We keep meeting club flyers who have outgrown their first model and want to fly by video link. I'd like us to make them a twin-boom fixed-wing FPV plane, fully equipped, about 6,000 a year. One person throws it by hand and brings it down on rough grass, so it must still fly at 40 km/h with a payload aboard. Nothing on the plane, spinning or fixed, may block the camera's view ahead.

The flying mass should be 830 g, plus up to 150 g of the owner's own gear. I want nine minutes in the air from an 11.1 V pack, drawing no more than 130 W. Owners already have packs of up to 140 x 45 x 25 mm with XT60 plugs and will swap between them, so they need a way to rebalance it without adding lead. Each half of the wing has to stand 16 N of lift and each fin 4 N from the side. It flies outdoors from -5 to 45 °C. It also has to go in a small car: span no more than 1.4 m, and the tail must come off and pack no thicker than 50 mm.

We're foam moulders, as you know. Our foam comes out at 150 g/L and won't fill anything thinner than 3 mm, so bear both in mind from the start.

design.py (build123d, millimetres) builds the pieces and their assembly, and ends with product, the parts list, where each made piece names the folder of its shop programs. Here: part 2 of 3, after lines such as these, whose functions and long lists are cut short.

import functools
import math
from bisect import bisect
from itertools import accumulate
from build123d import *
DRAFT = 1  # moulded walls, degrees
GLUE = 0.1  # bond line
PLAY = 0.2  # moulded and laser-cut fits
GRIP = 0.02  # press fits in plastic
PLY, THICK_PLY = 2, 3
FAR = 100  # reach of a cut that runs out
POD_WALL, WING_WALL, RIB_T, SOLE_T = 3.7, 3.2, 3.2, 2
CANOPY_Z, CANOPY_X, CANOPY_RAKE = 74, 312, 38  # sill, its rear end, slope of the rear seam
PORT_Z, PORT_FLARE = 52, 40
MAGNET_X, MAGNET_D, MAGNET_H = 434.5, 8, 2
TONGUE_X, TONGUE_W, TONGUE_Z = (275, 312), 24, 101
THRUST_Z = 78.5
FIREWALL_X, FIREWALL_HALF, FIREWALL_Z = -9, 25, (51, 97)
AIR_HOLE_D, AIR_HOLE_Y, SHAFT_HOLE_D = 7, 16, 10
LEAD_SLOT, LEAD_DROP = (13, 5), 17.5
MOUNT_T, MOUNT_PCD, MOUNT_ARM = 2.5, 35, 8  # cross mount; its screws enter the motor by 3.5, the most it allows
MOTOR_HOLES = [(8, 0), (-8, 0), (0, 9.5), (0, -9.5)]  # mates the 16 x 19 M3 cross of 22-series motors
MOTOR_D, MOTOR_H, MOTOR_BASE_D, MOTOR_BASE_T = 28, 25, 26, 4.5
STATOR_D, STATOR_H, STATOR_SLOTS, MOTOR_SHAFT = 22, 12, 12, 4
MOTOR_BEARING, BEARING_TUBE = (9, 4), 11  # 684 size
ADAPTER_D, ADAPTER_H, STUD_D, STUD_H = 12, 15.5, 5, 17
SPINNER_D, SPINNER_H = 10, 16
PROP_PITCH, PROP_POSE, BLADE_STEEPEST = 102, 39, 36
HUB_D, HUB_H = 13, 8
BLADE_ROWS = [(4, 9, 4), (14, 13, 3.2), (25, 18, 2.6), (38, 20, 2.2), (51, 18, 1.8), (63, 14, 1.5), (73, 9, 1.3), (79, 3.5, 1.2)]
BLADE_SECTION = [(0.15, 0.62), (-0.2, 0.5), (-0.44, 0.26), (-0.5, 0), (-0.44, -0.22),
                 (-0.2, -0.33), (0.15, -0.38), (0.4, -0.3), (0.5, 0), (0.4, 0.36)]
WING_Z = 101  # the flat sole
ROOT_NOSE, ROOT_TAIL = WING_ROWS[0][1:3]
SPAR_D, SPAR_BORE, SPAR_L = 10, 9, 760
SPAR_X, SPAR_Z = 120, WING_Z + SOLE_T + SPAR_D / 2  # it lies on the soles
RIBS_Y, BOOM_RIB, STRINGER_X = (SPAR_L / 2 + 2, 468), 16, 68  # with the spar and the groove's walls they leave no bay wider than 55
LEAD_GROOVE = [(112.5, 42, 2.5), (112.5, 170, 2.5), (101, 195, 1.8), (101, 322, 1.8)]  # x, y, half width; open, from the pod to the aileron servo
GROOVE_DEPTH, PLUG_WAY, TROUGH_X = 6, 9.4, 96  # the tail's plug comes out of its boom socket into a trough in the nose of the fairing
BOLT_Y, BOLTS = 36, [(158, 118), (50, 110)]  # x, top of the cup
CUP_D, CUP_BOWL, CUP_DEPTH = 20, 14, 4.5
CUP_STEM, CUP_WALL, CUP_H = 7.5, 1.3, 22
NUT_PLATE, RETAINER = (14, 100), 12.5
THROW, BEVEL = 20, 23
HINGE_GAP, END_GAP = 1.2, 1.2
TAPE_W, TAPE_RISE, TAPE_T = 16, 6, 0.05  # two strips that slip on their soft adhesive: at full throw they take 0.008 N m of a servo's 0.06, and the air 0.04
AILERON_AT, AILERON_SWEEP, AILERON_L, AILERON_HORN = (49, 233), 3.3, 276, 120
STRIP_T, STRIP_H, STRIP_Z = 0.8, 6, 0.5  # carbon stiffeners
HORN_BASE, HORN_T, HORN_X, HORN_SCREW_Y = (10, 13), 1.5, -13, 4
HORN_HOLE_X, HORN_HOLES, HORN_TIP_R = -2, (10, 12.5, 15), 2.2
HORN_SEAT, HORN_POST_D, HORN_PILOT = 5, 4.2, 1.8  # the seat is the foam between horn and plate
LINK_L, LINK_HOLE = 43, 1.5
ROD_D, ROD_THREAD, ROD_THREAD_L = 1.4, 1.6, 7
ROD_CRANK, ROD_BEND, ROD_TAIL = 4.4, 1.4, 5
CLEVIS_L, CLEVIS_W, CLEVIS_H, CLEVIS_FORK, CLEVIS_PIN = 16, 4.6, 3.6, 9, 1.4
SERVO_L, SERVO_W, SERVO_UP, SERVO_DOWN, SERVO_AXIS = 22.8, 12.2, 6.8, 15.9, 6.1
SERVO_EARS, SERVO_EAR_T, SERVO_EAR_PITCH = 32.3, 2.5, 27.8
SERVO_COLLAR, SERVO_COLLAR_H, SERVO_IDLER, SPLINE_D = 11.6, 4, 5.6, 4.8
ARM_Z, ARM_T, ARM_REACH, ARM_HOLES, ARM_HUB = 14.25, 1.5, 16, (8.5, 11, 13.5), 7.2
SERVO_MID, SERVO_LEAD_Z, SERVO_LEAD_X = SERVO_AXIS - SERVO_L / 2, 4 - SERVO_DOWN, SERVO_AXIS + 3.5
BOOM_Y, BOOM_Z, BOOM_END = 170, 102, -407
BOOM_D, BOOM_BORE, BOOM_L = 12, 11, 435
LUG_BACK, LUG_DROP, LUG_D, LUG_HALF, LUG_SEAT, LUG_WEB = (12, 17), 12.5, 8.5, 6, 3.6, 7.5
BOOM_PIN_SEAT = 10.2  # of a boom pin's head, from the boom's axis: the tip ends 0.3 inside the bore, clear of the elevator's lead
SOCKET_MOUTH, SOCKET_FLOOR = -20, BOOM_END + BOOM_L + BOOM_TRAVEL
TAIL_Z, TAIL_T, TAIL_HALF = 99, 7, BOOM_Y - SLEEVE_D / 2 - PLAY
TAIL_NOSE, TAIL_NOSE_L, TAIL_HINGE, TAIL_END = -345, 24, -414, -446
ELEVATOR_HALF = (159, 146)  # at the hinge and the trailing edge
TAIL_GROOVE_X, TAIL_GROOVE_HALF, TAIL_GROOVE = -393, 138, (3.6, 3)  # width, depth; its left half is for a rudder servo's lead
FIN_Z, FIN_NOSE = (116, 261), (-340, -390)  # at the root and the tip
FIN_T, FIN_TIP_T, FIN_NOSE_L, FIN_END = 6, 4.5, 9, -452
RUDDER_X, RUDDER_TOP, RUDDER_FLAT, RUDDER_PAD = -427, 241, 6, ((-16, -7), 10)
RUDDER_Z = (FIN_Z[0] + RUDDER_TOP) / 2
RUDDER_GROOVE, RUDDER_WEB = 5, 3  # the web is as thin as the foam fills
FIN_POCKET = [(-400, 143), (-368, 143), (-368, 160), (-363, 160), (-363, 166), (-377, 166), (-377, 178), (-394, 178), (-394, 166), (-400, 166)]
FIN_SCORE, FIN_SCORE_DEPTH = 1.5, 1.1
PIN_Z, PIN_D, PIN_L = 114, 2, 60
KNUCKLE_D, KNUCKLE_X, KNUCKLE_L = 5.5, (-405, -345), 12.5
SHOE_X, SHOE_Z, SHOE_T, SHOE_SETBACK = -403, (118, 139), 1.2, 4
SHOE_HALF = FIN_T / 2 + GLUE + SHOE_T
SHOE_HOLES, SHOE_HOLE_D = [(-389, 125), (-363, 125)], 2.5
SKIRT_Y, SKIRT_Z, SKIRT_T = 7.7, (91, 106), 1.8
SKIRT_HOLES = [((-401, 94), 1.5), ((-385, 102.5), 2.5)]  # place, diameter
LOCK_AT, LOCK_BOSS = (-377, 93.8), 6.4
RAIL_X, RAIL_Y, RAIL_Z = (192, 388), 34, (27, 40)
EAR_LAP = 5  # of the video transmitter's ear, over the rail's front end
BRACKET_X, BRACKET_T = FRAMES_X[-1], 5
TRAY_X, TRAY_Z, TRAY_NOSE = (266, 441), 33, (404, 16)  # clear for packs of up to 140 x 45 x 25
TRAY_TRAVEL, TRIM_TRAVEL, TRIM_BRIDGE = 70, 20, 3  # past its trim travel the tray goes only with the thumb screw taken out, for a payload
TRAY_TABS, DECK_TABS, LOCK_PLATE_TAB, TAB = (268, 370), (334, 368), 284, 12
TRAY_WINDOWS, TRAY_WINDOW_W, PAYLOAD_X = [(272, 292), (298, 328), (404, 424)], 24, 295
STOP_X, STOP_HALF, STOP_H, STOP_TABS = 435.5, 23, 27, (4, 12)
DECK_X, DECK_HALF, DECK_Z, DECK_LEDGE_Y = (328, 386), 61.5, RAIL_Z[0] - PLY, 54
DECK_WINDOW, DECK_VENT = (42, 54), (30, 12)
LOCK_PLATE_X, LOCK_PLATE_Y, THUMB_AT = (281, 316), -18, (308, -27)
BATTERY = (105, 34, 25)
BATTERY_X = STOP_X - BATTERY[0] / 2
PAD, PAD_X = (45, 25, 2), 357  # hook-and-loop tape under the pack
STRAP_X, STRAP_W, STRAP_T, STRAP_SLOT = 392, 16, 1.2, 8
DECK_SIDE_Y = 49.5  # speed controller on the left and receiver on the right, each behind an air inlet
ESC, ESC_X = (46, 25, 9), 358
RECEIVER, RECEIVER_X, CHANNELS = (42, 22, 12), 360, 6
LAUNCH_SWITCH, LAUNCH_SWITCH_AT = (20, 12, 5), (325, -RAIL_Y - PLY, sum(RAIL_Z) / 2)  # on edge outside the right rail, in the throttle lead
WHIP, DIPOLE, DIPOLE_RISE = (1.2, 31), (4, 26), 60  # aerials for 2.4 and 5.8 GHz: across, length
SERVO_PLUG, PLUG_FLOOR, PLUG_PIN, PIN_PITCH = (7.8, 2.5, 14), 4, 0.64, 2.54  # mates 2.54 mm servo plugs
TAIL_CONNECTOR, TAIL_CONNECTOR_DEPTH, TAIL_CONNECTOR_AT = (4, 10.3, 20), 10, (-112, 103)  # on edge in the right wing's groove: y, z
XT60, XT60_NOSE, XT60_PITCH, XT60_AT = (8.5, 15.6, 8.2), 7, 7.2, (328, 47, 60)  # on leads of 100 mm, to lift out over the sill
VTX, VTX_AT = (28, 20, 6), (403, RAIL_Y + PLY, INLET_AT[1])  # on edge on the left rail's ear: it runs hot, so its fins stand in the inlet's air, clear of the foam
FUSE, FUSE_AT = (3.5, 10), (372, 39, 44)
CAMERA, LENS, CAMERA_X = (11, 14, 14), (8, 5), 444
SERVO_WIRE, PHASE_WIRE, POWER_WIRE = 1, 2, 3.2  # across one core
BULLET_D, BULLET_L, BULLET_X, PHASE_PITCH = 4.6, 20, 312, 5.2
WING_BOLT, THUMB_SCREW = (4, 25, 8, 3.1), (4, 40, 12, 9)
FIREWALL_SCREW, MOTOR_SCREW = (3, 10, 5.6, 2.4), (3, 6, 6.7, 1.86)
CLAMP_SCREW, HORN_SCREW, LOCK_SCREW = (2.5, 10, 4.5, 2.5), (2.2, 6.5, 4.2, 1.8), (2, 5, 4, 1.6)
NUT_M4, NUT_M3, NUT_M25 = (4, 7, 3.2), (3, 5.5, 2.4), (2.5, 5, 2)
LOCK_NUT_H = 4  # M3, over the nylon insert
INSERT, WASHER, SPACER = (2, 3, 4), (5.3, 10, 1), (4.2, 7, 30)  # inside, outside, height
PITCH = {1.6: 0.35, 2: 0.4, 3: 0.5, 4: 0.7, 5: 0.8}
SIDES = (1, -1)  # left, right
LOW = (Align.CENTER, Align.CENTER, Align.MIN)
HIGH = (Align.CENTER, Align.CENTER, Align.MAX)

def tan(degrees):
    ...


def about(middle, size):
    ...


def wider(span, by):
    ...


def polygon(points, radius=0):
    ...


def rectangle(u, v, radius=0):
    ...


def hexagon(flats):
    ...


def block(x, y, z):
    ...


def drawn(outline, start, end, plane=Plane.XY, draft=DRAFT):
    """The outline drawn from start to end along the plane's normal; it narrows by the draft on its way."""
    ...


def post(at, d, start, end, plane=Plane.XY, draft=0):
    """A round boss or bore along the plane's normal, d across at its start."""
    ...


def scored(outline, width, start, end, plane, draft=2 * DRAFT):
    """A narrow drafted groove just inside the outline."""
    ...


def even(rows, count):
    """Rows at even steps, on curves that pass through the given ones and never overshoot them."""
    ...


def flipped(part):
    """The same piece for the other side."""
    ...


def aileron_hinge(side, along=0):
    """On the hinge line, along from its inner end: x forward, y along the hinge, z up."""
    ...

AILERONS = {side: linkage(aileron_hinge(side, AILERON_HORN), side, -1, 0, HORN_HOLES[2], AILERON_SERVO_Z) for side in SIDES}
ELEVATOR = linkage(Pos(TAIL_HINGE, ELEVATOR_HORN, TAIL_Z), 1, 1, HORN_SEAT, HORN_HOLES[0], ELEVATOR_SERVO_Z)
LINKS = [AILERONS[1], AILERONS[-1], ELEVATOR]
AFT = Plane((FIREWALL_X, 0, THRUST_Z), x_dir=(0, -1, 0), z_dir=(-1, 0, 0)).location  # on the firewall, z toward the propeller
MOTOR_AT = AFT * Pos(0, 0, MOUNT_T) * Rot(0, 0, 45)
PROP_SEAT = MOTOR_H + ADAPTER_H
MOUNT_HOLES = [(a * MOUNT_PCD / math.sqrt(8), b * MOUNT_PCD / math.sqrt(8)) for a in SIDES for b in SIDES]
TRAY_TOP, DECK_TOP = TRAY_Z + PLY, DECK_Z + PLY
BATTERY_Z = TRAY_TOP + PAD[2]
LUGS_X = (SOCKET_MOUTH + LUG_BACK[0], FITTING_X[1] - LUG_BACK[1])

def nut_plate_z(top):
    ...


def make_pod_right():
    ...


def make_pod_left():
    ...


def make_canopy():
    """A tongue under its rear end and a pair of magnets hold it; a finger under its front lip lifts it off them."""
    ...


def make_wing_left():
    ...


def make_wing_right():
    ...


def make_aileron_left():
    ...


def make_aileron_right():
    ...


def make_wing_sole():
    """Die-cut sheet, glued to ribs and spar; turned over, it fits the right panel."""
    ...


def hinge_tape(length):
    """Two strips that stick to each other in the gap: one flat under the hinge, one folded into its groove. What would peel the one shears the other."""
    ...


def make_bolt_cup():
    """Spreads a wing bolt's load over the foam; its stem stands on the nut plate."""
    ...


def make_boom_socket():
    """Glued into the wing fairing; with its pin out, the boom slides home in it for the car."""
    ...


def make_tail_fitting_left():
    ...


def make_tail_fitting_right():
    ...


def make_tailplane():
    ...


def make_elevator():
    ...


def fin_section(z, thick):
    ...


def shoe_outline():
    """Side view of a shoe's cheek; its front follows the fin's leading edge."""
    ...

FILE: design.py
def make_fin():
    """Both fins are alike, and keep their full thickness in the shoe. The rudder is moulded in one with the fin and stays fast:
    its outline, its horn's seat and its servo's pocket are only scored, for an owner who wants to cut it free."""
    face, web = FIN_T / 2, RUDDER_WEB / 2
    pad = Pos(RUDDER_X, RUDDER_Z) * rectangle(RUDDER_PAD[0], about(0, RUDDER_PAD[1]), 1)
    with BuildPart() as fin:
        add(Solid.make_loft([fin_section(FIN_Z[0], FIN_T), fin_section(SHOE_Z[1] + 1, FIN_T), fin_section(FIN_Z[1], FIN_TIP_T)], ruled=True))
        add(block((KNUCKLE_X[0] - 2, FIN_NOSE[0] + 1), about(0, FAR), (FIN_Z[0] - 1, SHOE_Z[0] + SHOE_T)), mode=Mode.SUBTRACT)
        for s in SIDES:
            vee = polygon([(RUDDER_X + x, s * y) for x, y in ((-0.5, web), (0.5, web), (RUDDER_GROOVE / 2, face + 0.2), (-RUDDER_GROOVE / 2, face + 0.2))])
            add(drawn(vee, FIN_Z[0] - 1, RUDDER_TOP, draft=0), mode=Mode.SUBTRACT)
            add(drawn(rectangle((FIN_END, RUDDER_X), about(RUDDER_TOP, FIN_SCORE)), s * (web + PLAY), s * FIN_T, Plane.XZ, 0), mode=Mode.SUBTRACT)
            add(drawn(pad, s * (web + PLAY), s * FIN_T, Plane.XZ, 0), mode=Mode.SUBTRACT)
            add(scored(polygon(FIN_POCKET), FIN_SCORE, s * (face + 0.5), s * (face - FIN_SCORE_DEPTH), Plane.XZ, 0), mode=Mode.SUBTRACT)
    return fin.part


def long_knuckle():
    return KNUCKLE_X[0] + KNUCKLE_L + PLAY, KNUCKLE_X[1] - KNUCKLE_L - PLAY


def shoe_channel(top):
    half, floor = FIN_T / 2, SHOE_Z[0] + SHOE_T
    lean = (top - floor) * tan(DRAFT / 2)
    return drawn(polygon([(-half, floor), (half, floor), (half + lean, top), (-half - lean, top)]), SHOE_X - 1, FIN_NOSE[0], Plane.YZ, 0)


def pin_bearing(x):
    return post((0, PIN_Z), PIN_D + PLAY, *x, Plane.YZ)


def shoe_shoulder():
    """From the knuckle to the skirt, seen along the pin: its upper and its lower side."""
    under, face, outer, bend = PIN_Z - KNUCKLE_D / 2, FIN_T / 2, SKIRT_Y + SKIRT_T, SKIRT_Z[1]
    return ([(0, under + 2.6), (face + 1.2, under + 1.8), (outer, bend + 1), (outer, bend - 2)],
            [(0, under + 0.2), (face, under - 0.3), (SKIRT_Y, bend - 0.5), (SKIRT_Y, bend - 2)])


@functools.cache
def make_fin_shoe_left():
    """Carries the fin on the pin. Its skirt lies against the sleeve, and a screw locks it there."""
    face, outer, (upper, lower) = SHOE_HALF, SKIRT_Y + SKIRT_T, shoe_shoulder()
    with BuildPart() as shoe:
        add([drawn(shoe_outline(), 0, s * face, Plane.XZ) for s in SIDES])
        add(shoe_channel(SHOE_Z[1] + 1), mode=Mode.SUBTRACT)
        add(post((0, PIN_Z), KNUCKLE_D, *long_knuckle(), Plane.YZ))
        add(block(long_knuckle(), about(0, KNUCKLE_D / 2), (PIN_Z, SHOE_Z[0] + 0.5)))
        add(drawn(polygon(upper + lower[::-1]), *long_knuckle(), Plane.YZ, 0))
        add(drawn(rectangle(KNUCKLE_X, SKIRT_Z, 2), -SKIRT_Y, -outer, Plane.XZ, 0))
        add(pin_bearing(KNUCKLE_X), mode=Mode.SUBTRACT)
        for at, d in ((LOCK_AT, LOCK_SCREW[0] + 2 * PLAY), *SKIRT_HOLES):
            add(post(at, d, -SKIRT_Y, -outer, Plane.XZ), mode=Mode.SUBTRACT)
        for at in SHOE_HOLES:  # the glue keys into them
            add(post(at, SHOE_HOLE_D, -face, face, Plane.XZ), mode=Mode.SUBTRACT)
    return shoe.part


def make_fin_shoe_right():
    return flipped(make_fin_shoe_left())


# ---------------------------------------------------------------- horns, rod and propeller

def make_horn():
    """The hinge line is the y axis; the base lies on z = 0."""
    base_x = about(HORN_X, HORN_BASE[0])
    with BuildPart() as horn:
        add(drawn(rectangle(base_x, about(0, HORN_BASE[1]), 1.5), 0, HORN_T, draft=0))
        with BuildSketch() as blade:
            with BuildLine():
                nose, top = HORN_HOLE_X + HORN_TIP_R, HORN_HOLES[-1]
                Polyline((nose, top), (nose, HORN_HOLES[0] - 2), (base_x[1], HORN_T / 2), (base_x[0] + 1, HORN_T / 2), (HORN_HOLE_X - HORN_TIP_R, top))
                RadiusArc((HORN_HOLE_X - HORN_TIP_R, top), (nose, top), HORN_TIP_R)
            make_face()
            with Locations(*[(HORN_HOLE_X, z) for z in HORN_HOLES]):
                Circle(LINK_HOLE / 2, mode=Mode.SUBTRACT)
        add(drawn(blade.face(), -HORN_T / 2, HORN_T / 2, Plane.XZ, 0))
        with Locations(*[(HORN_X, s * HORN_SCREW_Y, HORN_T) for s in SIDES]):
            Hole(HORN_SCREW[0] / 2 + GLUE, HORN_T)
    return horn.part


def make_backing_plate():
    """Its posts pass through the foam, so that the screws can't crush it."""
    with BuildPart() as plate:
        add(drawn(rectangle(about(0, HORN_BASE[0]), about(0, HORN_BASE[1]), 1.5), -HORN_T, 0, draft=0))
        for s in SIDES:
            add(post((0, s * HORN_SCREW_Y), HORN_POST_D, 0, HORN_SEAT, draft=DRAFT))
            add(post((0, s * HORN_SCREW_Y), HORN_PILOT, HORN_SEAT, -HORN_T), mode=Mode.SUBTRACT)
    return plate.part


def rod_line():
    """From the threaded end, through the servo arm with a Z bend; the clevis pin is the origin."""
    return [(CLEVIS_L - ROD_THREAD_L + 1, 0), (LINK_L - 2 * ROD_CRANK, 0), (LINK_L - ROD_CRANK, ROD_CRANK / 2), (LINK_L, ROD_CRANK / 2),
            (LINK_L, -ROD_CRANK / 2), (LINK_L + ROD_TAIL, -ROD_CRANK / 2)]


def make_pushrod():
    start = rod_line()[0][0]
    with BuildPart() as rod:
        with BuildLine():
            FilletPolyline(*rod_line(), radius=ROD_BEND)
        with BuildSketch(Plane.YZ.offset(start)):
            Circle(ROD_D / 2)
        sweep()
        add(post((0, 0), ROD_THREAD, start, start + ROD_THREAD_L, Plane.YZ))
    return rod.part


def blade_frame(radius):
    """Across a blade that points along +x: its chord lies at the angle of the helix, and the propeller thrusts along +z."""
    angle = min(math.degrees(math.atan(PROP_PITCH / (2 * math.pi * radius))), BLADE_STEEPEST)
    return Plane.YZ.offset(radius).location * Rot(0, 0, angle)


def blade_rows():
    return even(BLADE_ROWS, 12)


def blade_section(radius, chord, thick):
    ring = Edge.make_spline([Vector(u * chord, v * thick) for u, v in BLADE_SECTION], periodic=True, parameters=list(range(len(BLADE_SECTION) + 1)))
    return blade_frame(radius) * Wire(ring)


def make_propeller():
    """Two blades, clockwise from behind, convex faces forward."""
    with BuildPart() as propeller:
        with PolarLocations(0, 2):
            add(Solid.make_loft([blade_section(*row) for row in blade_rows()]))
        for s in SIDES:
            add(post((0, 0), HUB_D, 0, s * HUB_H / 2, draft=DRAFT))
        Cylinder(STUD_D / 2 + GLUE / 2, HUB_H, mode=Mode.SUBTRACT)
    return propeller.part


# ---------------------------------------------------------------- plywood, all

def ply(outline, thickness=PLY):
    with BuildPart() as plate:
        extrude(outline, thickness, dir=(0, 0, 1))
    return plate.part


def firewall_outline():
    with BuildSketch() as wall:
        add(rectangle(about(0, 2 * FIREWALL_HALF), (FIREWALL_Z[0] - THRUST_Z, FIREWALL_Z[1] - THRUST_Z), 2))
        Circle(SHAFT_HOLE_D / 2, mode=Mode.SUBTRACT)
        with Locations(*[(s * AIR_HOLE_Y, 0) for s in SIDES]):
            Circle(AIR_HOLE_D / 2, mode=Mode.SUBTRACT)
        with Locations((0, -LEAD_DROP)):
            SlotOverall(*LEAD_SLOT, mode=Mode.SUBTRACT)
    return wall.sketch


def make_firewall():
    with BuildSketch() as wall:
        add(firewall_outline())
        with Locations(*MOUNT_HOLES):
            Circle(FIREWALL_SCREW[0] / 2 + PLAY, mode=Mode.SUBTRACT)
    return ply(wall.sketch, THICK_PLY)


def make_firewall_doubler():
    with BuildSketch() as wall:
        add(firewall_outline())
        with Locations(*MOUNT_HOLES):
            add(hexagon(NUT_M3[1] + GLUE), mode=Mode.SUBTRACT)
    return ply(wall.sketch)


def make_nut_plate():
    with BuildSketch() as plate:
        RectangleRounded(*NUT_PLATE, 2)
        SlotOverall(BOLT_Y + RETAINER, NUT_PLATE[0] / 2, rotation=90, mode=Mode.SUBTRACT)
        with Locations(*[(0, s * BOLT_Y) for s in SIDES]):
            Circle(WING_BOLT[0] / 2 + 0.25, mode=Mode.SUBTRACT)
    return ply(plate.sketch, THICK_PLY)


def make_nut_retainer():
    with BuildSketch() as plate:
        RectangleRounded(NUT_PLATE[0], RETAINER, 2)
        add(hexagon(NUT_M4[1] + GLUE), mode=Mode.SUBTRACT)
    return ply(plate.sketch)


def make_tray_rail():
    """Drawn in side view: two long slots guide the tray's tabs and end its travel. Both rails are alike; the left one's ear carries the video transmitter."""
    with BuildSketch() as rail:
        add(rectangle(RAIL_X, RAIL_Z, 2))
        add(rectangle((RAIL_X[1] - EAR_LAP, VTX_AT[0] + VTX[0] / 2), (RAIL_Z[0], VTX_AT[2] + VTX[1] / 2), 2))
        for x in TRAY_TABS:
            add(rectangle((x - TRAY_TRAVEL, x + TAB), (TRAY_Z, TRAY_TOP + 2 * PLAY)), mode=Mode.SUBTRACT)
        add(rectangle(wider((LOCK_PLATE_TAB, LOCK_PLATE_TAB + TAB), GLUE), wider((TRAY_Z - PLY, TRAY_Z), GLUE)), mode=Mode.SUBTRACT)
        for x in DECK_TABS:
            add(rectangle((x, x + TAB), (DECK_Z, DECK_TOP + 1)))
    return ply(rail.sketch)


def make_tray():
    """The pack lies against the stop, and a payload is strapped behind it. A bridge across the thumb screw's slot ends the trim travel."""
    half, (shoulder, nose), (x, y), width = RAIL_Y - 2 * PLAY, TRAY_NOSE, THUMB_AT, THUMB_SCREW[0] + 2 * PLAY
    with BuildSketch() as tray:
        add(polygon([(TRAY_X[0], -half), (shoulder, -half), (TRAY_X[1], -nose), (TRAY_X[1], nose), (shoulder, half), (TRAY_X[0], half)], 2))
        for tab in TRAY_TABS:
            add(rectangle((tab, tab + TAB), about(0, 2 * (half + PLY))))
        for start, end in ((-0.5, TRIM_TRAVEL), (TRIM_TRAVEL + width + TRIM_BRIDGE, TRAY_TRAVEL + 0.5)):
            with Locations((x + (start + end) / 2, y)):
                SlotCenterToCenter(end - start, width, mode=Mode.SUBTRACT)
        with GridLocations(0, BATTERY[1] + STRAP_SLOT, 1, 2), Locations((STRAP_X, 0)):
            RectangleRounded(STRAP_W + 2, STRAP_SLOT, 1, mode=Mode.SUBTRACT)  # for the narrowest and the widest pack
        add([rectangle(span, about(0, TRAY_WINDOW_W), 4) for span in TRAY_WINDOWS], mode=Mode.SUBTRACT)
        add([rectangle(wider((STOP_X, STOP_X + PLY), GLUE), wider(span, GLUE)) for span in stop_tabs()], mode=Mode.SUBTRACT)
    return ply(tray.sketch)


def stop_tabs():
    return [sorted(s * y for y in STOP_TABS) for s in SIDES]


def make_battery_stop():
    """Stands across the front of the tray: it holds the pack back, and shields its end from the camera and the ground."""
    with BuildSketch() as stop:
        add(rectangle(about(0, 2 * STOP_HALF), (0, STOP_H), 3))
        add([rectangle(span, (-PLY, 0)) for span in stop_tabs()])
    return ply(stop.sketch)


def make_equipment_deck():
    """Lies across the pod under the tray: it spaces the rails, and carries a board outside each."""
    with BuildSketch() as deck:
        with Locations((sum(DECK_X) / 2, 0)):
            RectangleRounded(DECK_X[1] - DECK_X[0], 2 * DECK_HALF, 3)
            RectangleRounded(*DECK_WINDOW, 4, mode=Mode.SUBTRACT)
            with GridLocations(0, 2 * DECK_SIDE_Y, 1, 2):
                RectangleRounded(*DECK_VENT, 4, mode=Mode.SUBTRACT)  # air reaches the boards from below
        with Locations(*[(x + TAB / 2, s * (RAIL_Y + PLY / 2)) for x in DECK_TABS for s in SIDES]):
            Rectangle(TAB + 2 * PLAY, PLY + 2 * GLUE, mode=Mode.SUBTRACT)
    return ply(deck.sketch)


def make_tray_lock_plate():
    with BuildSketch() as plate:
        add(rectangle(LOCK_PLATE_X, (-RAIL_Y, LOCK_PLATE_Y), 2))
        add(rectangle((LOCK_PLATE_TAB, LOCK_PLATE_TAB + TAB), (PLAY - RAIL_Y - PLY, 1 - RAIL_Y)))
        with Locations(THUMB_AT):
            Circle(THUMB_SCREW[0] / 2 + 0.25, mode=Mode.SUBTRACT)
    return ply(plate.sketch)


def make_canopy_tongue():
    with BuildSketch() as tongue:
        add(rectangle(TONGUE_X, about(0, TONGUE_W), 5))
    return ply(tongue.sketch)


# ---------------------------------------------------------------- bought parts

def tube(d, bore, length):
    with BuildPart() as piece:
        Cylinder(d / 2, length, align=LOW)
        Cylinder(bore / 2, length, align=LOW, mode=Mode.SUBTRACT)
    return piece.part


def make_boom():
    """Drilled for its pin at each collar."""
    with BuildPart() as boom:
        add(tube(BOOM_D, BOOM_BORE, BOOM_L))
        for x in LUGS_X:
            add(post((0, x - BOOM_END), LOCK_SCREW[0] + 2 * PLAY, 0, -BOOM_D, Plane.XZ), mode=Mode.SUBTRACT)
    return boom.part


def slab(length, width, height, radius=0):
    with BuildPart() as piece:
        Box(length, width, height, align=LOW)
        if radius:
            fillet(piece.edges(), radius)
    return piece.part


def pan_screw(d, length, head, height):
    with BuildPart() as screw:
        Cylinder(head / 2, height, align=LOW)
        fillet(screw.edges().sort_by(Axis.Z)[-1], height / 2)
        with Locations((0, 0, height)), PolarLocations(0, 2, angular_range=180):
            Box(head / 2, d / 5, height, mode=Mode.SUBTRACT)  # cross recess
        Cylinder(d / 2, length, align=HIGH)
        chamfer(screw.edges().sort_by(Axis.Z)[0], d / 8)
    return screw.part


def cap_screw(d, length, head, height):
    with BuildPart() as screw:
        Cylinder(head / 2, height, align=LOW)
        add(drawn(hexagon(0.8 * d), height, height / 2, draft=0), mode=Mode.SUBTRACT)
        Cylinder(d / 2, length, align=HIGH)
        chamfer(screw.edges().sort_by(Axis.Z)[0], d / 8)
    return screw.part


def countersunk_screw(d, length, head, height):
    with BuildPart() as screw:
        Cone(d / 2, head / 2, height, align=HIGH)
        Cylinder(d / 2, length, align=HIGH)
        add(drawn(hexagon(2), 0, -1.3, draft=0), mode=Mode.SUBTRACT)
    return screw.part


def nut(d, flats, height):
    with BuildPart() as piece:
        extrude(hexagon(flats), height)
        Cylinder(d / 2, height, align=LOW, mode=Mode.SUBTRACT)
    return piece.part


def lock_nut(d, flats, height):
    with BuildPart() as piece:
        add(nut(d, flats, height))
        add(Pos(0, 0, height) * tube(flats - 0.3, d, LOCK_NUT_H - height))
    return piece.part


def make_thumb_screw():
    d, length, head, height = THUMB_SCREW
    with BuildPart() as screw:
        with Locations((0, 0, height)):
            Cylinder(head / 2, 3.5, align=HIGH)
            with PolarLocations(head / 2, 24):
                Box(0.8, 0.8, 7, rotation=(0, 0, 45), mode=Mode.SUBTRACT)  # knurl
        Cylinder(d, height, align=LOW)
        Cylinder(d / 2, length, align=HIGH)
    return screw.part


def make_insert():
    with BuildPart() as insert:
        Cylinder(INSERT[1] / 2, INSERT[2], align=HIGH)
        Cylinder(INSERT[0] / 2, INSERT[2], align=HIGH, mode=Mode.SUBTRACT)
    return insert.part


def pin(d, length):
    with BuildPart() as piece:
        Cylinder(d / 2, length, align=LOW)
        chamfer(piece.edges().filter_by(GeomType.CIRCLE), 0.2)
    return piece.part


def make_servo_case():
    with BuildPart() as case:
        add(drawn(rectangle(about(SERVO_MID, SERVO_L), about(0, SERVO_W), 0.6), -SERVO_DOWN, SERVO_UP, draft=0))
        with BuildSketch(), Locations((SERVO_MID, 0)):
            RectangleRounded(SERVO_EARS, SERVO_W, 1)
            with GridLocations(SERVO_EAR_PITCH, 0, 2, 1):
                Circle(1, mode=Mode.SUBTRACT)
        extrude(amount=SERVO_EAR_T)
        top = SERVO_UP + SERVO_COLLAR_H
        add([post((0, 0), SERVO_COLLAR, SERVO_UP, top), post((-SERVO_COLLAR / 2 - 1, 0), SERVO_IDLER, SERVO_UP, top)])
        add(post((0, 0), SPLINE_D + GLUE, top, SERVO_UP), mode=Mode.SUBTRACT)
    return case.part


def make_servo_output():
    """Splined shaft with the arm screwed on it."""
    top = ARM_Z + ARM_T / 2
    with BuildPart() as output:
        add([post((0, 0), SPLINE_D, SERVO_UP + GLUE, top), post((0, 0), ARM_HUB, SERVO_UP + SERVO_COLLAR_H + 0.3, top)])
        with BuildSketch(Plane.XY.offset(top - ARM_T)):
            tip = ARM_REACH - 2
            Polygon((-2.8, 0), (2.8, 0), (2, tip), (-2, tip), align=None)
            with Locations((0, tip)):
                Circle(2)
            with Locations(*[(0, r) for r in ARM_HOLES]):
                Circle(LINK_HOLE / 2, mode=Mode.SUBTRACT)
        extrude(amount=ARM_T)
        add(Pos(0, 0, top) * pan_screw(2, 3, 3.6, 1.2))
    return output.part


def make_clevis():
    with BuildPart() as clevis:
        with BuildSketch(Plane.XZ):
            with Locations((CLEVIS_L / 2 - CLEVIS_H / 4, 0)):
                RectangleRounded(CLEVIS_L + CLEVIS_H / 2, CLEVIS_H, 1.2)
            Circle((CLEVIS_PIN - GRIP) / 2, mode=Mode.SUBTRACT)
        extrude(amount=CLEVIS_W / 2, both=True)
        add(block((-CLEVIS_H, CLEVIS_FORK - 1), about(0, HORN_T + PLAY), about(0, 2 * CLEVIS_H)), mode=Mode.SUBTRACT)
        add(post((0, 0), ROD_THREAD, 0, CLEVIS_L, Plane.YZ) & block((CLEVIS_FORK - 1, FAR), about(0, FAR), about(0, FAR)), mode=Mode.SUBTRACT)
    return clevis.part


def make_motor_mount():
    with BuildPart() as mount:
        with BuildSketch():
            for turn in (0, 90):
                SlotCenterToCenter(MOUNT_PCD, MOUNT_ARM, rotation=turn)
            Circle(MOTOR_BASE_D / 2 + 0.5)
            Circle(MOTOR_SHAFT, mode=Mode.SUBTRACT)
            with PolarLocations(MOUNT_PCD / 2, 4):
                Circle(FIREWALL_SCREW[0] / 2 + PLAY, mode=Mode.SUBTRACT)
        extrude(amount=-MOUNT_T)
        with Locations(*[Location((x, y, -MOUNT_T), (180, 0, 0)) for x, y in MOTOR_HOLES]):
            CounterSinkHole(MOTOR_SCREW[0] / 2 + GLUE, MOTOR_SCREW[2] / 2, MOUNT_T, 90)
    return mount.part


def make_motor_base():
    with BuildPart() as base:
        with BuildSketch():
            Circle(MOTOR_BASE_D / 2)
            with PolarLocations(MOTOR_BASE_D / 2, 4, 45):
                Circle(MOTOR_SHAFT, mode=Mode.SUBTRACT)  # open between the arms, for air and leads
            with Locations(*MOTOR_HOLES):
                Circle(MOTOR_SCREW[0] / 2, mode=Mode.SUBTRACT)
        extrude(amount=MOTOR_BASE_T)
        Cylinder(BEARING_TUBE / 2, MOTOR_H - 3, align=LOW)
        Cylinder(MOTOR_BEARING[0] / 2 - 0.7, MOTOR_H, align=LOW, mode=Mode.SUBTRACT)
        for z in motor_bearings():
            add(post((0, 0), MOTOR_BEARING[0], z, z + MOTOR_BEARING[1]), mode=Mode.SUBTRACT)
    return base.part


def motor_bearings():
    return 0, MOTOR_H - 3 - MOTOR_BEARING[1]


def make_motor_stator():
    with BuildPart() as stator:
        with Locations((0, 0, (MOTOR_BASE_T + MOTOR_H - 2) / 2)):
            Cylinder(STATOR_D / 2, STATOR_H)  # teeth
            Cylinder(STATOR_D / 2 - 1, STATOR_H + 4)  # coils
            Cylinder(BEARING_TUBE / 2, MOTOR_H, mode=Mode.SUBTRACT)
            with PolarLocations(STATOR_D / 2, STATOR_SLOTS):
                Box(8, 0.9, MOTOR_H, mode=Mode.SUBTRACT)
    return stator.part


def make_motor_bell():
    """Magnet bell, shaft and propeller adapter, whose seat is serrated."""
    with BuildPart() as bell:
        add(post((0, 0), MOTOR_D, MOTOR_BASE_T + 0.5, MOTOR_H))
        chamfer(bell.edges().sort_by(Axis.Z)[-1], 2)
        add(post((0, 0), STATOR_D + 0.5, 0, MOTOR_H - 2.5), mode=Mode.SUBTRACT)
        with Locations((0, 0, MOTOR_H)), PolarLocations(8.7, 5):
            Hole(2.2, 3)
        add([post((0, 0), MOTOR_SHAFT, 0.2, MOTOR_H), post((0, 0), MOTOR_SHAFT + 2, MOTOR_H - 3 + GLUE, MOTOR_H),
             post((0, 0), ADAPTER_D - 3, MOTOR_H, PROP_SEAT), post((0, 0), ADAPTER_D, PROP_SEAT - 6, PROP_SEAT)])
        with Locations((0, 0, PROP_SEAT)), PolarLocations(ADAPTER_D / 2 - 1, 16):
            Box(3, 0.5, 0.5, rotation=(45, 0, 0), mode=Mode.SUBTRACT)
        add(post((0, 0), STUD_D, PROP_SEAT - 1, PROP_SEAT + STUD_H))
    return bell.part


def make_spinner_nut():
    with BuildPart() as spinner:
        with BuildSketch(Plane.XZ):
            with BuildLine():
                Polyline((0, SPINNER_H), (0, 0), (SPINNER_D / 2, 0), (SPINNER_D / 2, 4))
                Spline((SPINNER_D / 2, 4), (SPINNER_D / 3, SPINNER_H - 4), (0, SPINNER_H), tangents=[(0, 1), (-1, 0.3)])
            make_face()
        revolve(axis=Axis.Z)
        add(post((0, 0), STUD_D, 0, STUD_H - HUB_H + 0.5), mode=Mode.SUBTRACT)
        add(post((0, SPINNER_H - 4.5), 2, -SPINNER_D, SPINNER_D, Plane.XZ), mode=Mode.SUBTRACT)  # for the tommy bar
    return spinner.part


def make_speed_controller():
    """Board with its rows of transistors, heat spreader and capacitor."""
    length, width, height = ESC
    with BuildPart() as esc:
        Box(length, width, 3, align=LOW)
        with Locations((-4, 0, 3)):
            with GridLocations(8, 7.5, 4, 3):
                Box(6, 5, 1.5, align=LOW)
        with Locations((-4, 0, 4.5)):
            Box(length - 12, width - 2, 1.5, align=LOW)
        add(post((length / 2 - 4.5, height - 3.5), 7, -7, 7, Plane.XZ))
    return esc.part


def channel_x(k):
    return 4 - RECEIVER[0] / 2 + k * (PIN_PITCH + 0.1)


def make_receiver():
    """Its plugs stand in a well, one for each channel; its two aerials lie square to each other."""
    with BuildPart() as receiver:
        add(slab(*RECEIVER, 1.5))
        x, y, top = RECEIVER[0] / 2, 3 - RECEIVER[1] / 2, RECEIVER[2]
        add([post((x - 3, y), WHIP[0], top, top + WHIP[1]), post((y, top / 2), WHIP[0], -x, -x - WHIP[1], Plane.YZ)])
        add(block(wider((channel_x(0), channel_x(CHANNELS - 1)), SERVO_PLUG[1] / 2), about(0, SERVO_PLUG[0]), (PLUG_FLOOR, FAR)), mode=Mode.SUBTRACT)
        with Locations(*[(channel_x(k), 0, PLUG_FLOOR) for k in range(CHANNELS)]), GridLocations(0, PIN_PITCH, 1, 3):
            Box(PLUG_PIN, PLUG_PIN, 6, align=LOW)
    return receiver.part


def make_servo_plug():
    with BuildPart() as plug:
        Box(SERVO_PLUG[1], SERVO_PLUG[0], SERVO_PLUG[2], align=LOW)
        chamfer(plug.edges().filter_by(Axis.Z).group_by(Axis.X)[0], 0.5)  # the key
        with GridLocations(0, PIN_PITCH, 1, 3):
            Box(PLUG_PIN - GRIP, PLUG_PIN - GRIP, 7, align=LOW, mode=Mode.SUBTRACT)
    return plug.part


def make_tail_connector():
    """The socket on the end of the elevator's extension lead; its shell is keyed like the plug."""
    thick, wide, length = TAIL_CONNECTOR
    with BuildPart() as socket:
        Box(thick, wide, length, align=LOW)
        with BuildSketch(Plane.XY.offset(length)) as well:
            Rectangle(SERVO_PLUG[1], SERVO_PLUG[0])
            chamfer(well.vertices().group_by(Axis.X)[0], 0.5)
            with GridLocations(0, PIN_PITCH, 1, 3):
                Rectangle(PLUG_PIN, PLUG_PIN, mode=Mode.SUBTRACT)
        extrude(amount=-TAIL_CONNECTOR_DEPTH, mode=Mode.SUBTRACT)
        add(block(about(0, 1), about(0, SERVO_PLUG[0]), (length - TAIL_CONNECTOR_DEPTH + 6, length)), mode=Mode.SUBTRACT)
    return socket.part


def xt60_outline(less=0):
    """Two cut corners key the poles."""
    y, z = XT60[1] / 2 - less, XT60[2] / 2 - less
    return polygon([(-y, -z), (y - 2, -z), (y, 2 - z), (y, z - 2), (y - 2, z), (-y, z)])


def make_xt60_plug():
    with BuildPart() as plug:
        add(drawn(xt60_outline(), -XT60[0] - XT60_NOSE, 0, Plane.YZ, 0))
        add(drawn(xt60_outline(0.8), -XT60_NOSE, 0, Plane.YZ, 0), mode=Mode.SUBTRACT)
        add([post((s * XT60_PITCH / 2, 0), 3.5, -XT60_NOSE, -1, Plane.YZ) for s in SIDES])
    return plug.part


def make_xt60_socket():
    with BuildPart() as socket:
        add([drawn(xt60_outline(), 0, XT60[0], Plane.YZ, 0), drawn(xt60_outline(0.8), -XT60_NOSE, 0, Plane.YZ, 0)])
        add([post((s * XT60_PITCH / 2, 0), 3.5, -XT60_NOSE, 0, Plane.YZ) for s in SIDES], mode=Mode.SUBTRACT)
    return socket.part


def make_battery_strap():
    inside = (about(0, BATTERY[1]), (-PLY, PAD[2] + BATTERY[2]))
    with BuildPart() as strap:
        add(drawn(rectangle(*(wider(span, STRAP_T) for span in inside), STRAP_T), *about(0, STRAP_W), Plane.YZ, 0))
        add(drawn(rectangle(*inside), *about(0, STRAP_W), Plane.YZ, 0), mode=Mode.SUBTRACT)
    return strap.part


def make_video_transmitter():
    length, width, height = VTX
    with BuildPart() as vtx:
        Box(length, width, height - 3, align=LOW)
        with Locations((0, 0, height - 3)), GridLocations(0, 3.5, 1, 6):
            Box(length - 10, 1.2, 3, align=LOW)  # cooling fins
        with Locations(Plane((1 - length / 2, 3 - width / 2, height / 3), z_dir=(-1, -tan(DIPOLE_RISE), 0)).location):
            Cylinder(WHIP[0] / 2, 2 * DIPOLE[1] / 3, align=LOW)
            with Locations((0, 0, 2 * DIPOLE[1] / 3)):
                Cylinder(DIPOLE[0] / 2, DIPOLE[1], align=LOW)
    return vtx.part


def make_camera():
    with BuildPart() as camera:
        add(slab(*CAMERA, 1.5))
        add(post((0, CAMERA[2] / 2), LENS[0], 0, CAMERA[0] / 2 + LENS[1], Plane.YZ))
        add(post((0, CAMERA[2] / 2), LENS[0] - 3, CAMERA[0] / 2 + LENS[1], CAMERA[0] / 2 + LENS[1] - 1, Plane.YZ, 45), mode=Mode.SUBTRACT)
    return camera.part


def along_x(x, y, z):
    return Pos(x, y, z) * Rot(0, 90, 0)


def along_y(x, y, z, way=1):
    return Pos(x, y, z) * Rot(-90 * way, 0, 0)


if __name__ == "__main__":
    fin, sole, cup, socket = make_fin(), make_wing_sole(), make_bolt_cup(), make_boom_socket()
    horn, backing, rod, clevis, case, output = make_horn(), make_backing_plate(), make_pushrod(), make_clevis(), make_servo_case(), make_servo_output()
    rail, nut_plate, retainer, plug = make_tray_rail(), make_nut_plate(), make_nut_retainer(), make_servo_plug()

    bullet = tube(BULLET_D, PHASE_WIRE + 0.4, BULLET_L)
    bolts = [Pos(x, s * BOLT_Y, top) for x, top in BOLTS for s in SIDES]
    m4_nuts = [*[at * Pos(0, 0, -CUP_H - THICK_PLY) * Rot(180, 0, 0) for at in bolts], Pos(*THUMB_AT, TRAY_Z - PLY) * Rot(180, 0, 0)]
    lugs = [(x, s * BOOM_Y, BOOM_Z - LUG_DROP) for x in LUGS_X for s in SIDES]
    power = Pos(*XT60_AT) * Rot(0, 0, 180)
    joiner = along_y(LEAD_GROOVE[0][0], *TAIL_CONNECTOR_AT, -1)  # z toward the right boom
    strip_x = (HINGE_GAP + STRIP_T) / 2

    assembly = Compound(children=[
        Pos() * make_pod_left(),  # Pod left-1
        Pos() * make_pod_right(),  # Pod right-1
        Pos() * make_canopy(),  # Canopy-1
        Pos(0, 0, TONGUE_Z) * make_canopy_tongue(),  # Canopy tongue-1
        *[Pos(MAGNET_X, 0, z) * pin(MAGNET_D, MAGNET_H) for z in (CANOPY_Z - MAGNET_H, CANOPY_Z)],  # Magnet
        AFT * Pos(0, 0, -THICK_PLY) * make_firewall(),  # Firewall-1
        AFT * Pos(0, 0, -THICK_PLY - PLY) * make_firewall_doubler(),  # Firewall doubler-1
        *[Pos(x, 0, nut_plate_z(top)[0]) * nut_plate for x, top in BOLTS],  # Nut plate
        *[at * retainer for at in m4_nuts],  # Nut retainer
        *[at * nut(*NUT_M4) for at in m4_nuts],  # Nut M4
        *[Pos(0, y, 0) * Rot(90, 0, 0) * rail for y in (RAIL_Y + PLY, -RAIL_Y)],  # Tray rail
        Pos(0, 0, DECK_Z) * make_equipment_deck(),  # Equipment deck-1
        Pos(0, 0, TRAY_Z - PLY) * make_tray_lock_plate(),  # Tray lock plate-1
        Pos(0, 0, TRAY_Z) * make_tray(),  # Tray-1
        Plane.YZ.offset(STOP_X).location * Pos(0, TRAY_TOP) * make_battery_stop(),  # Battery stop-1
        Pos(*THUMB_AT, TRAY_TOP) * tube(SPACER[1], SPACER[0], SPACER[2]),  # Thumb screw spacer-1
        Pos(*THUMB_AT, TRAY_TOP + SPACER[2]) * make_thumb_screw(),  # Thumb screw-1
        Pos(CAMERA_X, 0, PORT_Z - CAMERA[2] / 2) * make_camera(),  # Camera-1
        Pos(PAD_X, 0, TRAY_TOP) * slab(*PAD),  # Battery pad-1
        Pos(BATTERY_X, 0, BATTERY_Z) * slab(*BATTERY, 3),  # Battery-1
        Pos(STRAP_X, 0, TRAY_TOP) * make_battery_strap(),  # Battery strap-1
        power * make_xt60_plug(),  # Power plug-1
        power * make_xt60_socket(),  # Battery plug-1
        along_y(*VTX_AT) * make_video_transmitter(),  # Video transmitter-1
        along_x(*FUSE_AT) * pin(*FUSE),  # Video fuse-1
        Pos(ESC_X, DECK_SIDE_Y, DECK_TOP) * make_speed_controller(),  # Speed controller-1
        Pos(RECEIVER_X, -DECK_SIDE_Y, DECK_TOP) * make_receiver(),  # Receiver-1
        along_y(*LAUNCH_SWITCH_AT, -1) * slab(*LAUNCH_SWITCH, 1),  # Launch switch-1
        *[Pos(RECEIVER_X + channel_x(k), -DECK_SIDE_Y, DECK_TOP + PLUG_FLOOR) * plug for k in range(4)],  # Servo plug
        *[along_x(BULLET_X - BULLET_L / 2, DECK_SIDE_Y + k * PHASE_PITCH, DECK_TOP + 2) * bullet for k in (-1, 0, 1)],  # Bullet connector
        joiner * make_tail_connector(),  # Tail lead connector-1
        joiner * Pos(0, 0, TAIL_CONNECTOR[2] - TAIL_CONNECTOR_DEPTH) * plug,  # Servo plug-5
        MOTOR_AT * make_motor_mount(),  # Motor mount-1
        MOTOR_AT * make_motor_base(),  # Motor base-1
        MOTOR_AT * make_motor_stator(),  # Motor stator-1
        *[MOTOR_AT * Pos(0, 0, z) * tube(MOTOR_BEARING[0], MOTOR_SHAFT + 0.04, MOTOR_BEARING[1]) for z in motor_bearings()],  # Motor bearing
        MOTOR_AT * make_motor_bell(),  # Motor bell-1
        *[MOTOR_AT * Pos(x, y, -MOUNT_T) * Rot(180, 0, 0) * countersunk_screw(*MOTOR_SCREW) for x, y in MOTOR_HOLES],  # Motor screw
        *[AFT * Pos(x, y, MOUNT_T) * pan_screw(*FIREWALL_SCREW) for x, y in MOUNT_HOLES],  # Firewall screw
        *[AFT * Pos(x, y, -THICK_PLY) * Rot(180, 0, 0) * lock_nut(*NUT_M3) for x, y in MOUNT_HOLES],  # Nut M3
        AFT * Pos(0, 0, MOUNT_T + PROP_SEAT + HUB_H / 2) * Rot(0, 0, 90 - PROP_POSE) * Rot(180, 0, 0) * make_propeller(),  # Propeller-1
        MOTOR_AT * Pos(0, 0, PROP_SEAT + HUB_H) * tube(WASHER[1], WASHER[0], WASHER[2]),  # Propeller washer-1
        MOTOR_AT * Pos(0, 0, PROP_SEAT + HUB_H + WASHER[2]) * make_spinner_nut(),  # Spinner nut-1
        Pos() * make_wing_left(),  # Wing left-1
        Pos() * make_wing_right(),  # Wing right-1
        along_y(SPAR_X, -SPAR_L / 2, SPAR_Z) * tube(SPAR_D, SPAR_BORE, SPAR_L),  # Spar-1
        Pos(0, 0, WING_Z) * sole,  # Wing sole-1
        Pos(0, 0, WING_Z + SOLE_T) * Rot(180, 0, 0) * sole,  # Wing sole-2
        *[at * cup for at in bolts],  # Bolt cup
        *[at * Pos(0, 0, -CUP_DEPTH) * pan_screw(*WING_BOLT) for at in bolts],  # Wing bolt
        *[aileron_hinge(s, AILERON_L / 2) * Pos(strip_x, 0, STRIP_Z) * slab(STRIP_T, AILERON_L, STRIP_H) for s in SIDES],  # Wing strip
        aileron_hinge(1) * make_aileron_left(),  # Aileron left-1
        aileron_hinge(-1) * make_aileron_right(),  # Aileron right-1
        *[aileron_hinge(s, AILERON_L / 2) * hinge_tape(AILERON_L - 2) for s in SIDES],  # Aileron hinge tape
        *[Pos(0, s * BOOM_Y, BOOM_Z) * socket for s in SIDES],  # Boom socket
        *[along_x(BOOM_END, s * BOOM_Y, BOOM_Z) * make_boom() for s in SIDES],  # Boom
        *[along_y(x, y - LUG_SEAT, z, -1) * cap_screw(*CLAMP_SCREW) for x, y, z in lugs],  # Clamp screw
        *[along_y(x, y + LUG_SEAT, z) * nut(*NUT_M25) for x, y, z in lugs],  # Clamp nut
        *[along_y(x, y + BOOM_PIN_SEAT, BOOM_Z) * make_insert() for x, y, _ in lugs],  # Boom insert
        *[along_y(x, y + BOOM_PIN_SEAT, BOOM_Z) * pan_screw(*LOCK_SCREW) for x, y, _ in lugs],  # Boom pin
        Pos(0, BOOM_Y, BOOM_Z) * make_tail_fitting_left(),  # Tail fitting left-1
        Pos(0, -BOOM_Y, BOOM_Z) * make_tail_fitting_right(),  # Tail fitting right-1
        Pos() * make_tailplane(),  # Tailplane-1
        Pos(TAIL_HINGE + strip_x, 0, TAIL_Z + STRIP_Z) * slab(STRIP_T, 2 * ELEVATOR_HALF[0], STRIP_H),  # Tail strip-1
        Pos(TAIL_HINGE, 0, TAIL_Z) * make_elevator(),  # Elevator-1
        Pos(TAIL_HINGE, 0, TAIL_Z) * hinge_tape(2 * ELEVATOR_HALF[0] - 8),  # Elevator hinge tape-1
        *[Pos(0, s * BOOM_Y, 0) * fin for s in SIDES],  # Fin
        Pos(0, BOOM_Y, 0) * make_fin_shoe_left(),  # Fin shoe left-1
        Pos(0, -BOOM_Y, 0) * make_fin_shoe_right(),  # Fin shoe right-1
        *[along_x(KNUCKLE_X[0], s * BOOM_Y, PIN_Z) * pin(PIN_D, PIN_L) for s in SIDES],  # Fin pin
        *[along_y(LOCK_AT[0], s * (BOOM_Y + SKIRT_Y), LOCK_AT[1], s) * make_insert() for s in SIDES],  # Lock insert
        *[along_y(LOCK_AT[0], s * (BOOM_Y + SKIRT_Y + SKIRT_T), LOCK_AT[1], s) * pan_screw(*LOCK_SCREW) for s in SIDES],  # Fin lock screw
        *[link["servo"] * case for link in LINKS],  # Servo case
        *[link["arm"] * output for link in LINKS],  # Servo output
        *[link["rod"] * rod for link in LINKS],  # Pushrod
        *[link["rod"] * clevis for link in LINKS],  # Clevis
        *[link["rod"] * along_y(0, -CLEVIS_W / 2, 0) * pin(CLEVIS_PIN, CLEVIS_W) for link in LINKS],  # Clevis pin
        *[link["horn"] * horn for link in LINKS],  # Horn
        *[link["horn"] * Pos(HORN_X, 0, -HORN_SEAT) * backing for link in LINKS],  # Backing plate
        *[link["horn"] * Pos(HORN_X, s * HORN_SCREW_Y, HORN_T) * pan_screw(*HORN_SCREW) for link in LINKS for s in SIDES],  # Horn screw
    ])

    UP, DOWN, AHEAD, BACK, LEFT, RIGHT = (0, 0, 1), (0, 0, -1), (1, 0, 0), (-1, 0, 0), (0, 1, 0), (0, -1, 0)
    HANDS = [(1, "left", 1), (2, "right", -1)]  # number of the copy, name, side
    SURFACES = [  # number of the copy, name, body that carries it, fixed piece, moving piece, hinge tape, linkage
        (1, "left aileron", "frame", "Wing left-1", "Aileron left-1", "Aileron hinge tape-1", AILERONS[1]),
        (2, "right aileron", "frame", "Wing right-1", "Aileron right-1", "Aileron hinge tape-2", AILERONS[-1]),
        (3, "elevator", "tail", "Tailplane-1", "Elevator-1", "Elevator hinge tape-1", ELEVATOR)]
    MOTOR = "brushless outrunner motor 2212, 1400 KV, 11.1 V, 20 A, with cross mount and left-hand propeller adapter"  # ordered with leads of 350 mm
    SERVO = "hobby servo micro 9 g, nylon gears and potentiometer, 5 V, 0.15 N m"  # ordered with leads of 850 mm
    CLEVIS = "nylon clevis M1.6 with pin"
    CARBON = ("carbon fibre", "#2a2a2c plastic")
    SERVO_CORES = ("brown", "red", "orange")  # ground, 5 V, signal
    TAPE = f"self-adhesive polyester hinge tape {TAPE_T} thick, two strips"
    LEAD_Z = WING_Z + GROOVE_DEPTH - 2  # in the groove under the wing
    UNLOCKED, TRAY_FREE = 30 * 360, 15 * 360  # a fin's lock screw or a boom's pin is right out; the thumb screw is out of the tray

    def copies(name, *numbers):
        return [f"{name}-{n}" for n in numbers]

    def made(material, finish, *names, **more):
        return {name: {"folder": name.lower().replace(" ", "_"), "material": material, "finish": finish, **more} for name in names}

    def bought(name, what, material, finish, grams, **more):
        return {name: {"bought": what, "material": material, "finish": finish, "grams": grams, **more}}

    def standard(name, kind, size, finish="zinc steel"):
        return {name: {"bought": f"{kind} M{size[0]}" + (f"x{size[1]}" if len(size) == 4 else ""), "finish": finish}}

    def thread(male, d, start, way, length, **more):
        return {"male": male, "d": d, "pitch": PITCH[d], "from": start, "to": tuple(Vector(start) + Vector(way) * length), **more}

    def glued(base, *parts):
        return [[part, base, "glue"] for part in parts]

    def side_joins(n, hand):
        fitting = f"Tail fitting {hand}-1"
        return [*glued(f"Pod {hand}-1", "Firewall-1", "Nut plate-1", "Nut plate-2", "Magnet-1", "Equipment deck-1", f"Tray rail-{n}"),
                *glued(f"Nut plate-{n}", *copies("Nut retainer", 2 * n - 1, 2 * n)),
                *glued(f"Wing {hand}-1", "Spar-1", f"Wing sole-{n}", f"Wing strip-{n}", f"Boom socket-{n}", *copies("Bolt cup", n, n + 2)),
                *glued(f"Wing sole-{n}", "Spar-1", f"Aileron hinge tape-{n}"), *glued(f"Wing strip-{n}", f"Aileron hinge tape-{n}"),
                *glued(fitting, "Tailplane-1", f"Fin pin-{n}"), [fitting, f"Boom-{n}", "clamp"],
                [f"Lock insert-{n}", fitting, "press"],  # knurled, and melted in with an iron
                [f"Boom insert-{n}", f"Boom socket-{n}", "press"], [f"Boom insert-{n + 2}", fitting, "press"],  # likewise
                *glued(f"Fin shoe {hand}-1", f"Fin-{n}")]

    def surface_joins(n, fixed, surface, tape):
        return [*glued(fixed, f"Servo case-{n}"), *glued(surface, tape), [f"Clevis pin-{n}", f"Clevis-{n}", "press"]]

    def hinge(name, on, moves, at, axis, **more):
        return {"name": name, "type": "hinge", "on": on, "moves": moves, "at": at, "axis": axis, **more}

    def surface_joints(name, on, tape, link):
        arm, axis = f"{name} servo arm", link["axis"]
        return [hinge(name, on, name, link["hinge"].position, axis, range=[-THROW, THROW], flexes=tape),
                hinge(f"{name} servo", on, arm, (link["servo"] * Pos(0, 0, SERVO_UP + 2)).position, axis),
                hinge(f"{name} rod", arm, f"{name} rod", link["tip"], axis)]

    def fin_joints(n, hand, s):
        lock = f"{hand} fin lock"
        return [{"name": lock, "type": "screw", "on": "tail", "moves": lock, "at": (LOCK_AT[0], s * (BOOM_Y + SKIRT_Y), LOCK_AT[1]),
                 "axis": (0, s, 0), "pitch": PITCH[LOCK_SCREW[0]], "range": [0, UNLOCKED], "comes_out": True},
                hinge(f"{hand} fin fold", "tail", f"{hand} fin", (sum(KNUCKLE_X) / 2, s * BOOM_Y, PIN_Z), (s, 0, 0),
                      range=[0, 90], after={lock: UNLOCKED}, holds_by=[f"Fin lock screw-{n}", f"Fin shoe {hand}-1"])]

    def put(names, way=None, travel=40, **more):
        return {"put": [names] if isinstance(names, str) else names, **({"from": tuple(way), "travel": travel} if way else {}), **more}

    def nut_plate_steps(n):
        pair = (2 * n - 1, 2 * n)
        return [{"group": f"nut plate {n}", "steps": [put(f"Nut plate-{n}"), put(copies("Nut retainer", *pair), DOWN), put(copies("Nut M4", *pair), DOWN)]},
                put(f"@nut plate {n}", RIGHT, 110)]

    def surface_steps(n, surface, tape, link, out):
        """Hang a control surface and link it to its servo; out is the side that the horn stands on."""
        return [put(tape, BACK), put(surface, BACK), put([f"Servo case-{n}", f"Servo output-{n}"], out),
                put(f"Pushrod-{n}", in_place="threaded"),  # its Z bend is tilted through the arm's hole
                put(f"Clevis-{n}", (link["pin"] - link["tip"]).normalized(), 12),  # screwed on until the surface is neutral; its pin then stops it turning
                put(f"Backing plate-{n}", Vector(out) * -1), put(f"Horn-{n}", out), put(copies("Horn screw", 2 * n - 1, 2 * n), out),
                put(f"Clevis pin-{n}", link["axis"], 8)]

    def boom_steps(n, hand, s):
        return [put(f"Tail fitting {hand}-1", (0, s, 0)), put(f"Lock insert-{n}", (0, s, 0)), put(f"Boom insert-{n + 2}", LEFT, 15), put(f"Boom-{n}", AHEAD, 100),
                put(f"Clamp nut-{n + 2}", LEFT, 10), put(f"Clamp screw-{n + 2}", RIGHT, 15), put(f"Boom pin-{n + 2}", LEFT, 15)]

    def fin_steps(n, hand, s):
        return [put(f"Fin shoe {hand}-1", (0, s, 0)), put(f"Fin pin-{n}", BACK, 65), put(f"Fin lock screw-{n}", (0, s, 0)), put(f"Fin-{n}", UP)]

    def lead(d, finish, *legs):
        """Each leg is a body and the points that the cable passes on it."""
        spots = [(body, Vector(p)) for body, *points in legs for p in points]
        runs = [(b - a).normalized() for (_, a), (_, b) in zip(spots, spots[1:])]
        lengths = [(b - a).length for (_, a), (_, b) in zip(spots, spots[1:])]
        ways = [runs[0], *(p * m ** 2 + q * n ** 2 for p, q, m, n in zip(runs, runs[1:], lengths, lengths[1:])), runs[-1]]
        return {"d": d, "finish": finish, "through": [[body, tuple(p), tuple(way.normalized())] for (body, p), way in zip(spots, ways)]}

    def ribbon(colours, *legs):
        """Cores that lie side by side along one route."""
        route, slant = lead(SERVO_WIRE, None, *legs)["through"], Vector(1, 1.3, 0.8)
        sides = [(slant - Vector(way) * slant.dot(Vector(way))).normalized() * SERVO_WIRE for _, _, way in route]
        return [{"d": SERVO_WIRE, "finish": f"{colour} plastic",
                 "through": [[body, tuple(Vector(p) + side * (k - (len(colours) - 1) / 2)), way] for (body, p, way), side in zip(route, sides)]}
                for k, colour in enumerate(colours)]

    def u_turn(start, end, way):
        middle, radius = (start + end) / 2, (start - end) / 2
        return [middle + radius * math.cos(k * math.pi / 4) + Vector(way) * radius.length * math.sin(k * math.pi / 4) for k in range(5)]

    def out_of_servo(link, *points):
        return [(link["servo"] * Pos(x, 0, z)).position for x, z in [(SERVO_AXIS, SERVO_LEAD_Z), (SERVO_LEAD_X, SERVO_LEAD_Z - 3.5), *points]]

    def to_receiver(k):
        x, y, top = RECEIVER_X + channel_x(k), -DECK_SIDE_Y, DECK_TOP + PLUG_FLOOR + SERVO_PLUG[2]
        return [(x - 18, y + 3 * k, top + 14 + 2 * k), (x - 5, y + k, top + 12 + k), (x - 0.5, y, top + 5), (x, y, top)]

    def along_pod(k):
        """Down the right side, clear of the tray, to the receiver."""
        return [(x, 3.5 * k - DECK_SIDE_Y, CANOPY_Z - drop) for x, drop in ((ROOT_NOSE + 10, 6), (TRAY_X[0], 16))] + to_receiver(k)

    def into_pod(k, s):
        """Down from the inner end of the wing's groove, just inside the saddle."""
        x, y, _ = LEAD_GROOVE[0]
        return [(x, s * (y + 3 + k), WING_Z - 2), (x + 6, s * (y + k), WING_Z - 18)]

    def aileron_lead(k, s):
        """Pressed into the groove; beside the spar it lies above the tail's connector."""
        (x, y, _), (_, boom, _), (outer, bend, _), (_, servo, _) = LEAD_GROOVE
        exits, high = out_of_servo(AILERONS[s]), SPAR_Z + SPAR_D / 2 - 1
        in_groove = [(outer - 0.3, servo - 12, LEAD_Z), (outer, bend + 15, LEAD_Z), (outer + 1, bend - 2, LEAD_Z), (x - 0.5, boom + 1, LEAD_Z),
                     (x, boom - BOOM_RIB / 2 - 2, LEAD_Z), (x, boom - 2 * BOOM_RIB + 4, high), (x, y + 35, high), (x, y + 10, high - 2)]
        return ribbon(SERVO_CORES, ("frame", *exits, *[(u, s * v, w) for u, v, w in in_groove], *into_pod(0, s), *along_pod(k)))

    def elevator_leads():
        """The servo's own lead stays with the tail: it runs through the right boom, where its slack for the boom's slide lies in loose turns,
        and out of the socket to the connector under the wing. The extension goes on to the receiver."""
        behind, level, x, pitch = -SERVO_DOWN - 3.5, TAIL_Z + 1.6, LEAD_GROOVE[0][0], 36
        exits = out_of_servo(ELEVATOR, (SERVO_AXIS, behind), (3 - SERVO_L + SERVO_AXIS, behind))
        in_groove = [(TAIL_GROOVE_X, y, z) for y, z in ((exits[-1].Y - 6, level), (exits[-1].Y - 20, level), (14 - TAIL_GROOVE_HALF, level), (2 - TAIL_GROOVE_HALF, TAIL_Z - 3))]
        into_boom = [(BOOM_END - 3, 18 - BOOM_Y, TAIL_Z - 4), (BOOM_END - 9, 6 - BOOM_Y, TAIL_Z - 1), (BOOM_END - 3, -BOOM_Y, BOOM_Z)]
        turns = [(BOOM_END + pitch * k / 4, 3 * math.cos(k * math.pi / 2) - BOOM_Y, BOOM_Z + 3 * math.sin(k * math.pi / 2)) for k in range(1, 4 * BOOM_L // pitch)]
        socket, plugged = (joiner * Pos(0, 0, z) for z in (0, TAIL_CONNECTOR[2] - TAIL_CONNECTOR_DEPTH + SERVO_PLUG[2]))
        into_wing = [(SOCKET_FLOOR, -BOOM_Y, BOOM_Z), (TROUGH_X + 8, -BOOM_Y, BOOM_Z), (x, 8 - BOOM_Y, BOOM_Z), plugged.position]
        return [*ribbon(SERVO_CORES, ("tail", *exits, *in_groove, *into_boom, *turns, (BOOM_END + BOOM_L, -BOOM_Y, BOOM_Z)), ("frame", *into_wing)),
                *ribbon(SERVO_CORES, ("frame", socket.position, (x, -LEAD_GROOVE[0][1] - 16, LEAD_Z), *into_pod(4, -1), *along_pod(2)))]

    def throttle_lead():
        """Under both rails, just behind the deck, and through the launch switch."""
        x, y, low = DECK_X[0] - 5, RAIL_Y + PLY + 3, DECK_Z - 6
        leaves = [(ESC_X - ESC[0] / 2, y, DECK_TOP + 2), (DECK_X[0], y, DECK_TOP + 2), (x, y - 1, DECK_Z - 2)]
        into, out = (Vector(x, LAUNCH_SWITCH_AT[1] - LAUNCH_SWITCH[2] / 2, LAUNCH_SWITCH_AT[2] + s * LAUNCH_SWITCH[1] / 2) for s in (-1, 1))
        return [*ribbon(SERVO_CORES, ("frame", *leaves, (x, y - 12, low), (x, 12 - y, low), into + (0, 0.5, -5.5), into)),
                *ribbon(SERVO_CORES, ("frame", out, out + (0, 0, 6), *to_receiver(3)))]

    def pole(s):
        """The speed controller's pad for one pole of the supply."""
        return Vector(ESC_X + ESC[0] / 2, DECK_SIDE_Y - 6 * s, DECK_TOP + 2)

    def power_leads(s, finish):
        """One pole: from the battery to the XT60 pair, in a loop that lets the tray slide, and on past the video transmitter to the speed controller."""
        cell, pair = Vector(BATTERY_X - BATTERY[0] / 2, 2.5 * s, BATTERY_Z + BATTERY[2] - 8), Vector(XT60_AT) - (0, s * XT60_PITCH / 2, 0)
        socket, plugged = pair - (XT60[0], 0, 0), pair + (XT60[0] + XT60_NOSE, 0, 0)
        return [lead(POWER_WIRE, finish, ("tray", cell, cell - (10, 0, 0)), ("frame", *u_turn(cell - (22, 0, 0), socket - (11, 0, 0), BACK), socket)),
                lead(POWER_WIRE, finish, ("frame", plugged, plugged + (20, 0, 0), *u_turn(plugged + (44, 0, 0), pole(s) + (7, 0, 0), (1, 0.2, 0)), pole(s)))]

    def phase_leads(k):
        """One phase: from the speed controller to its bullet connector, over the rail's bracket, and through the firewall's slot to the stator."""
        y, slot = k * PHASE_PITCH, THRUST_Z - LEAD_DROP
        bullet = Vector(BULLET_X, DECK_SIDE_Y + y, DECK_TOP + 2)
        aft = [bullet - (BULLET_L / 2 + 8, 0, 0), (BRACKET_X + 10, bullet.Y - 3, RAIL_Z[1] + 10), (BRACKET_X - 20, bullet.Y - 6, RAIL_Z[1] + 12), (FIREWALL_X + 60, y, slot - 3)]
        to_stator = [(FIREWALL_X + 14, 0.7 * y, slot), (FIREWALL_X + 3, 0.6 * y, slot), (FIREWALL_X - 3, 0.5 * y, slot + 2.5), (FIREWALL_X - 5.2, 0.42 * y, slot + 8)]
        return [lead(PHASE_WIRE, "black rubber", ("frame", (ESC_X - ESC[0] / 2, bullet.Y, bullet.Z), bullet)),
                lead(PHASE_WIRE, "black rubber", ("frame", bullet, bullet - (BULLET_L / 2 + 2, 0, 0), *aft, *to_stator))]
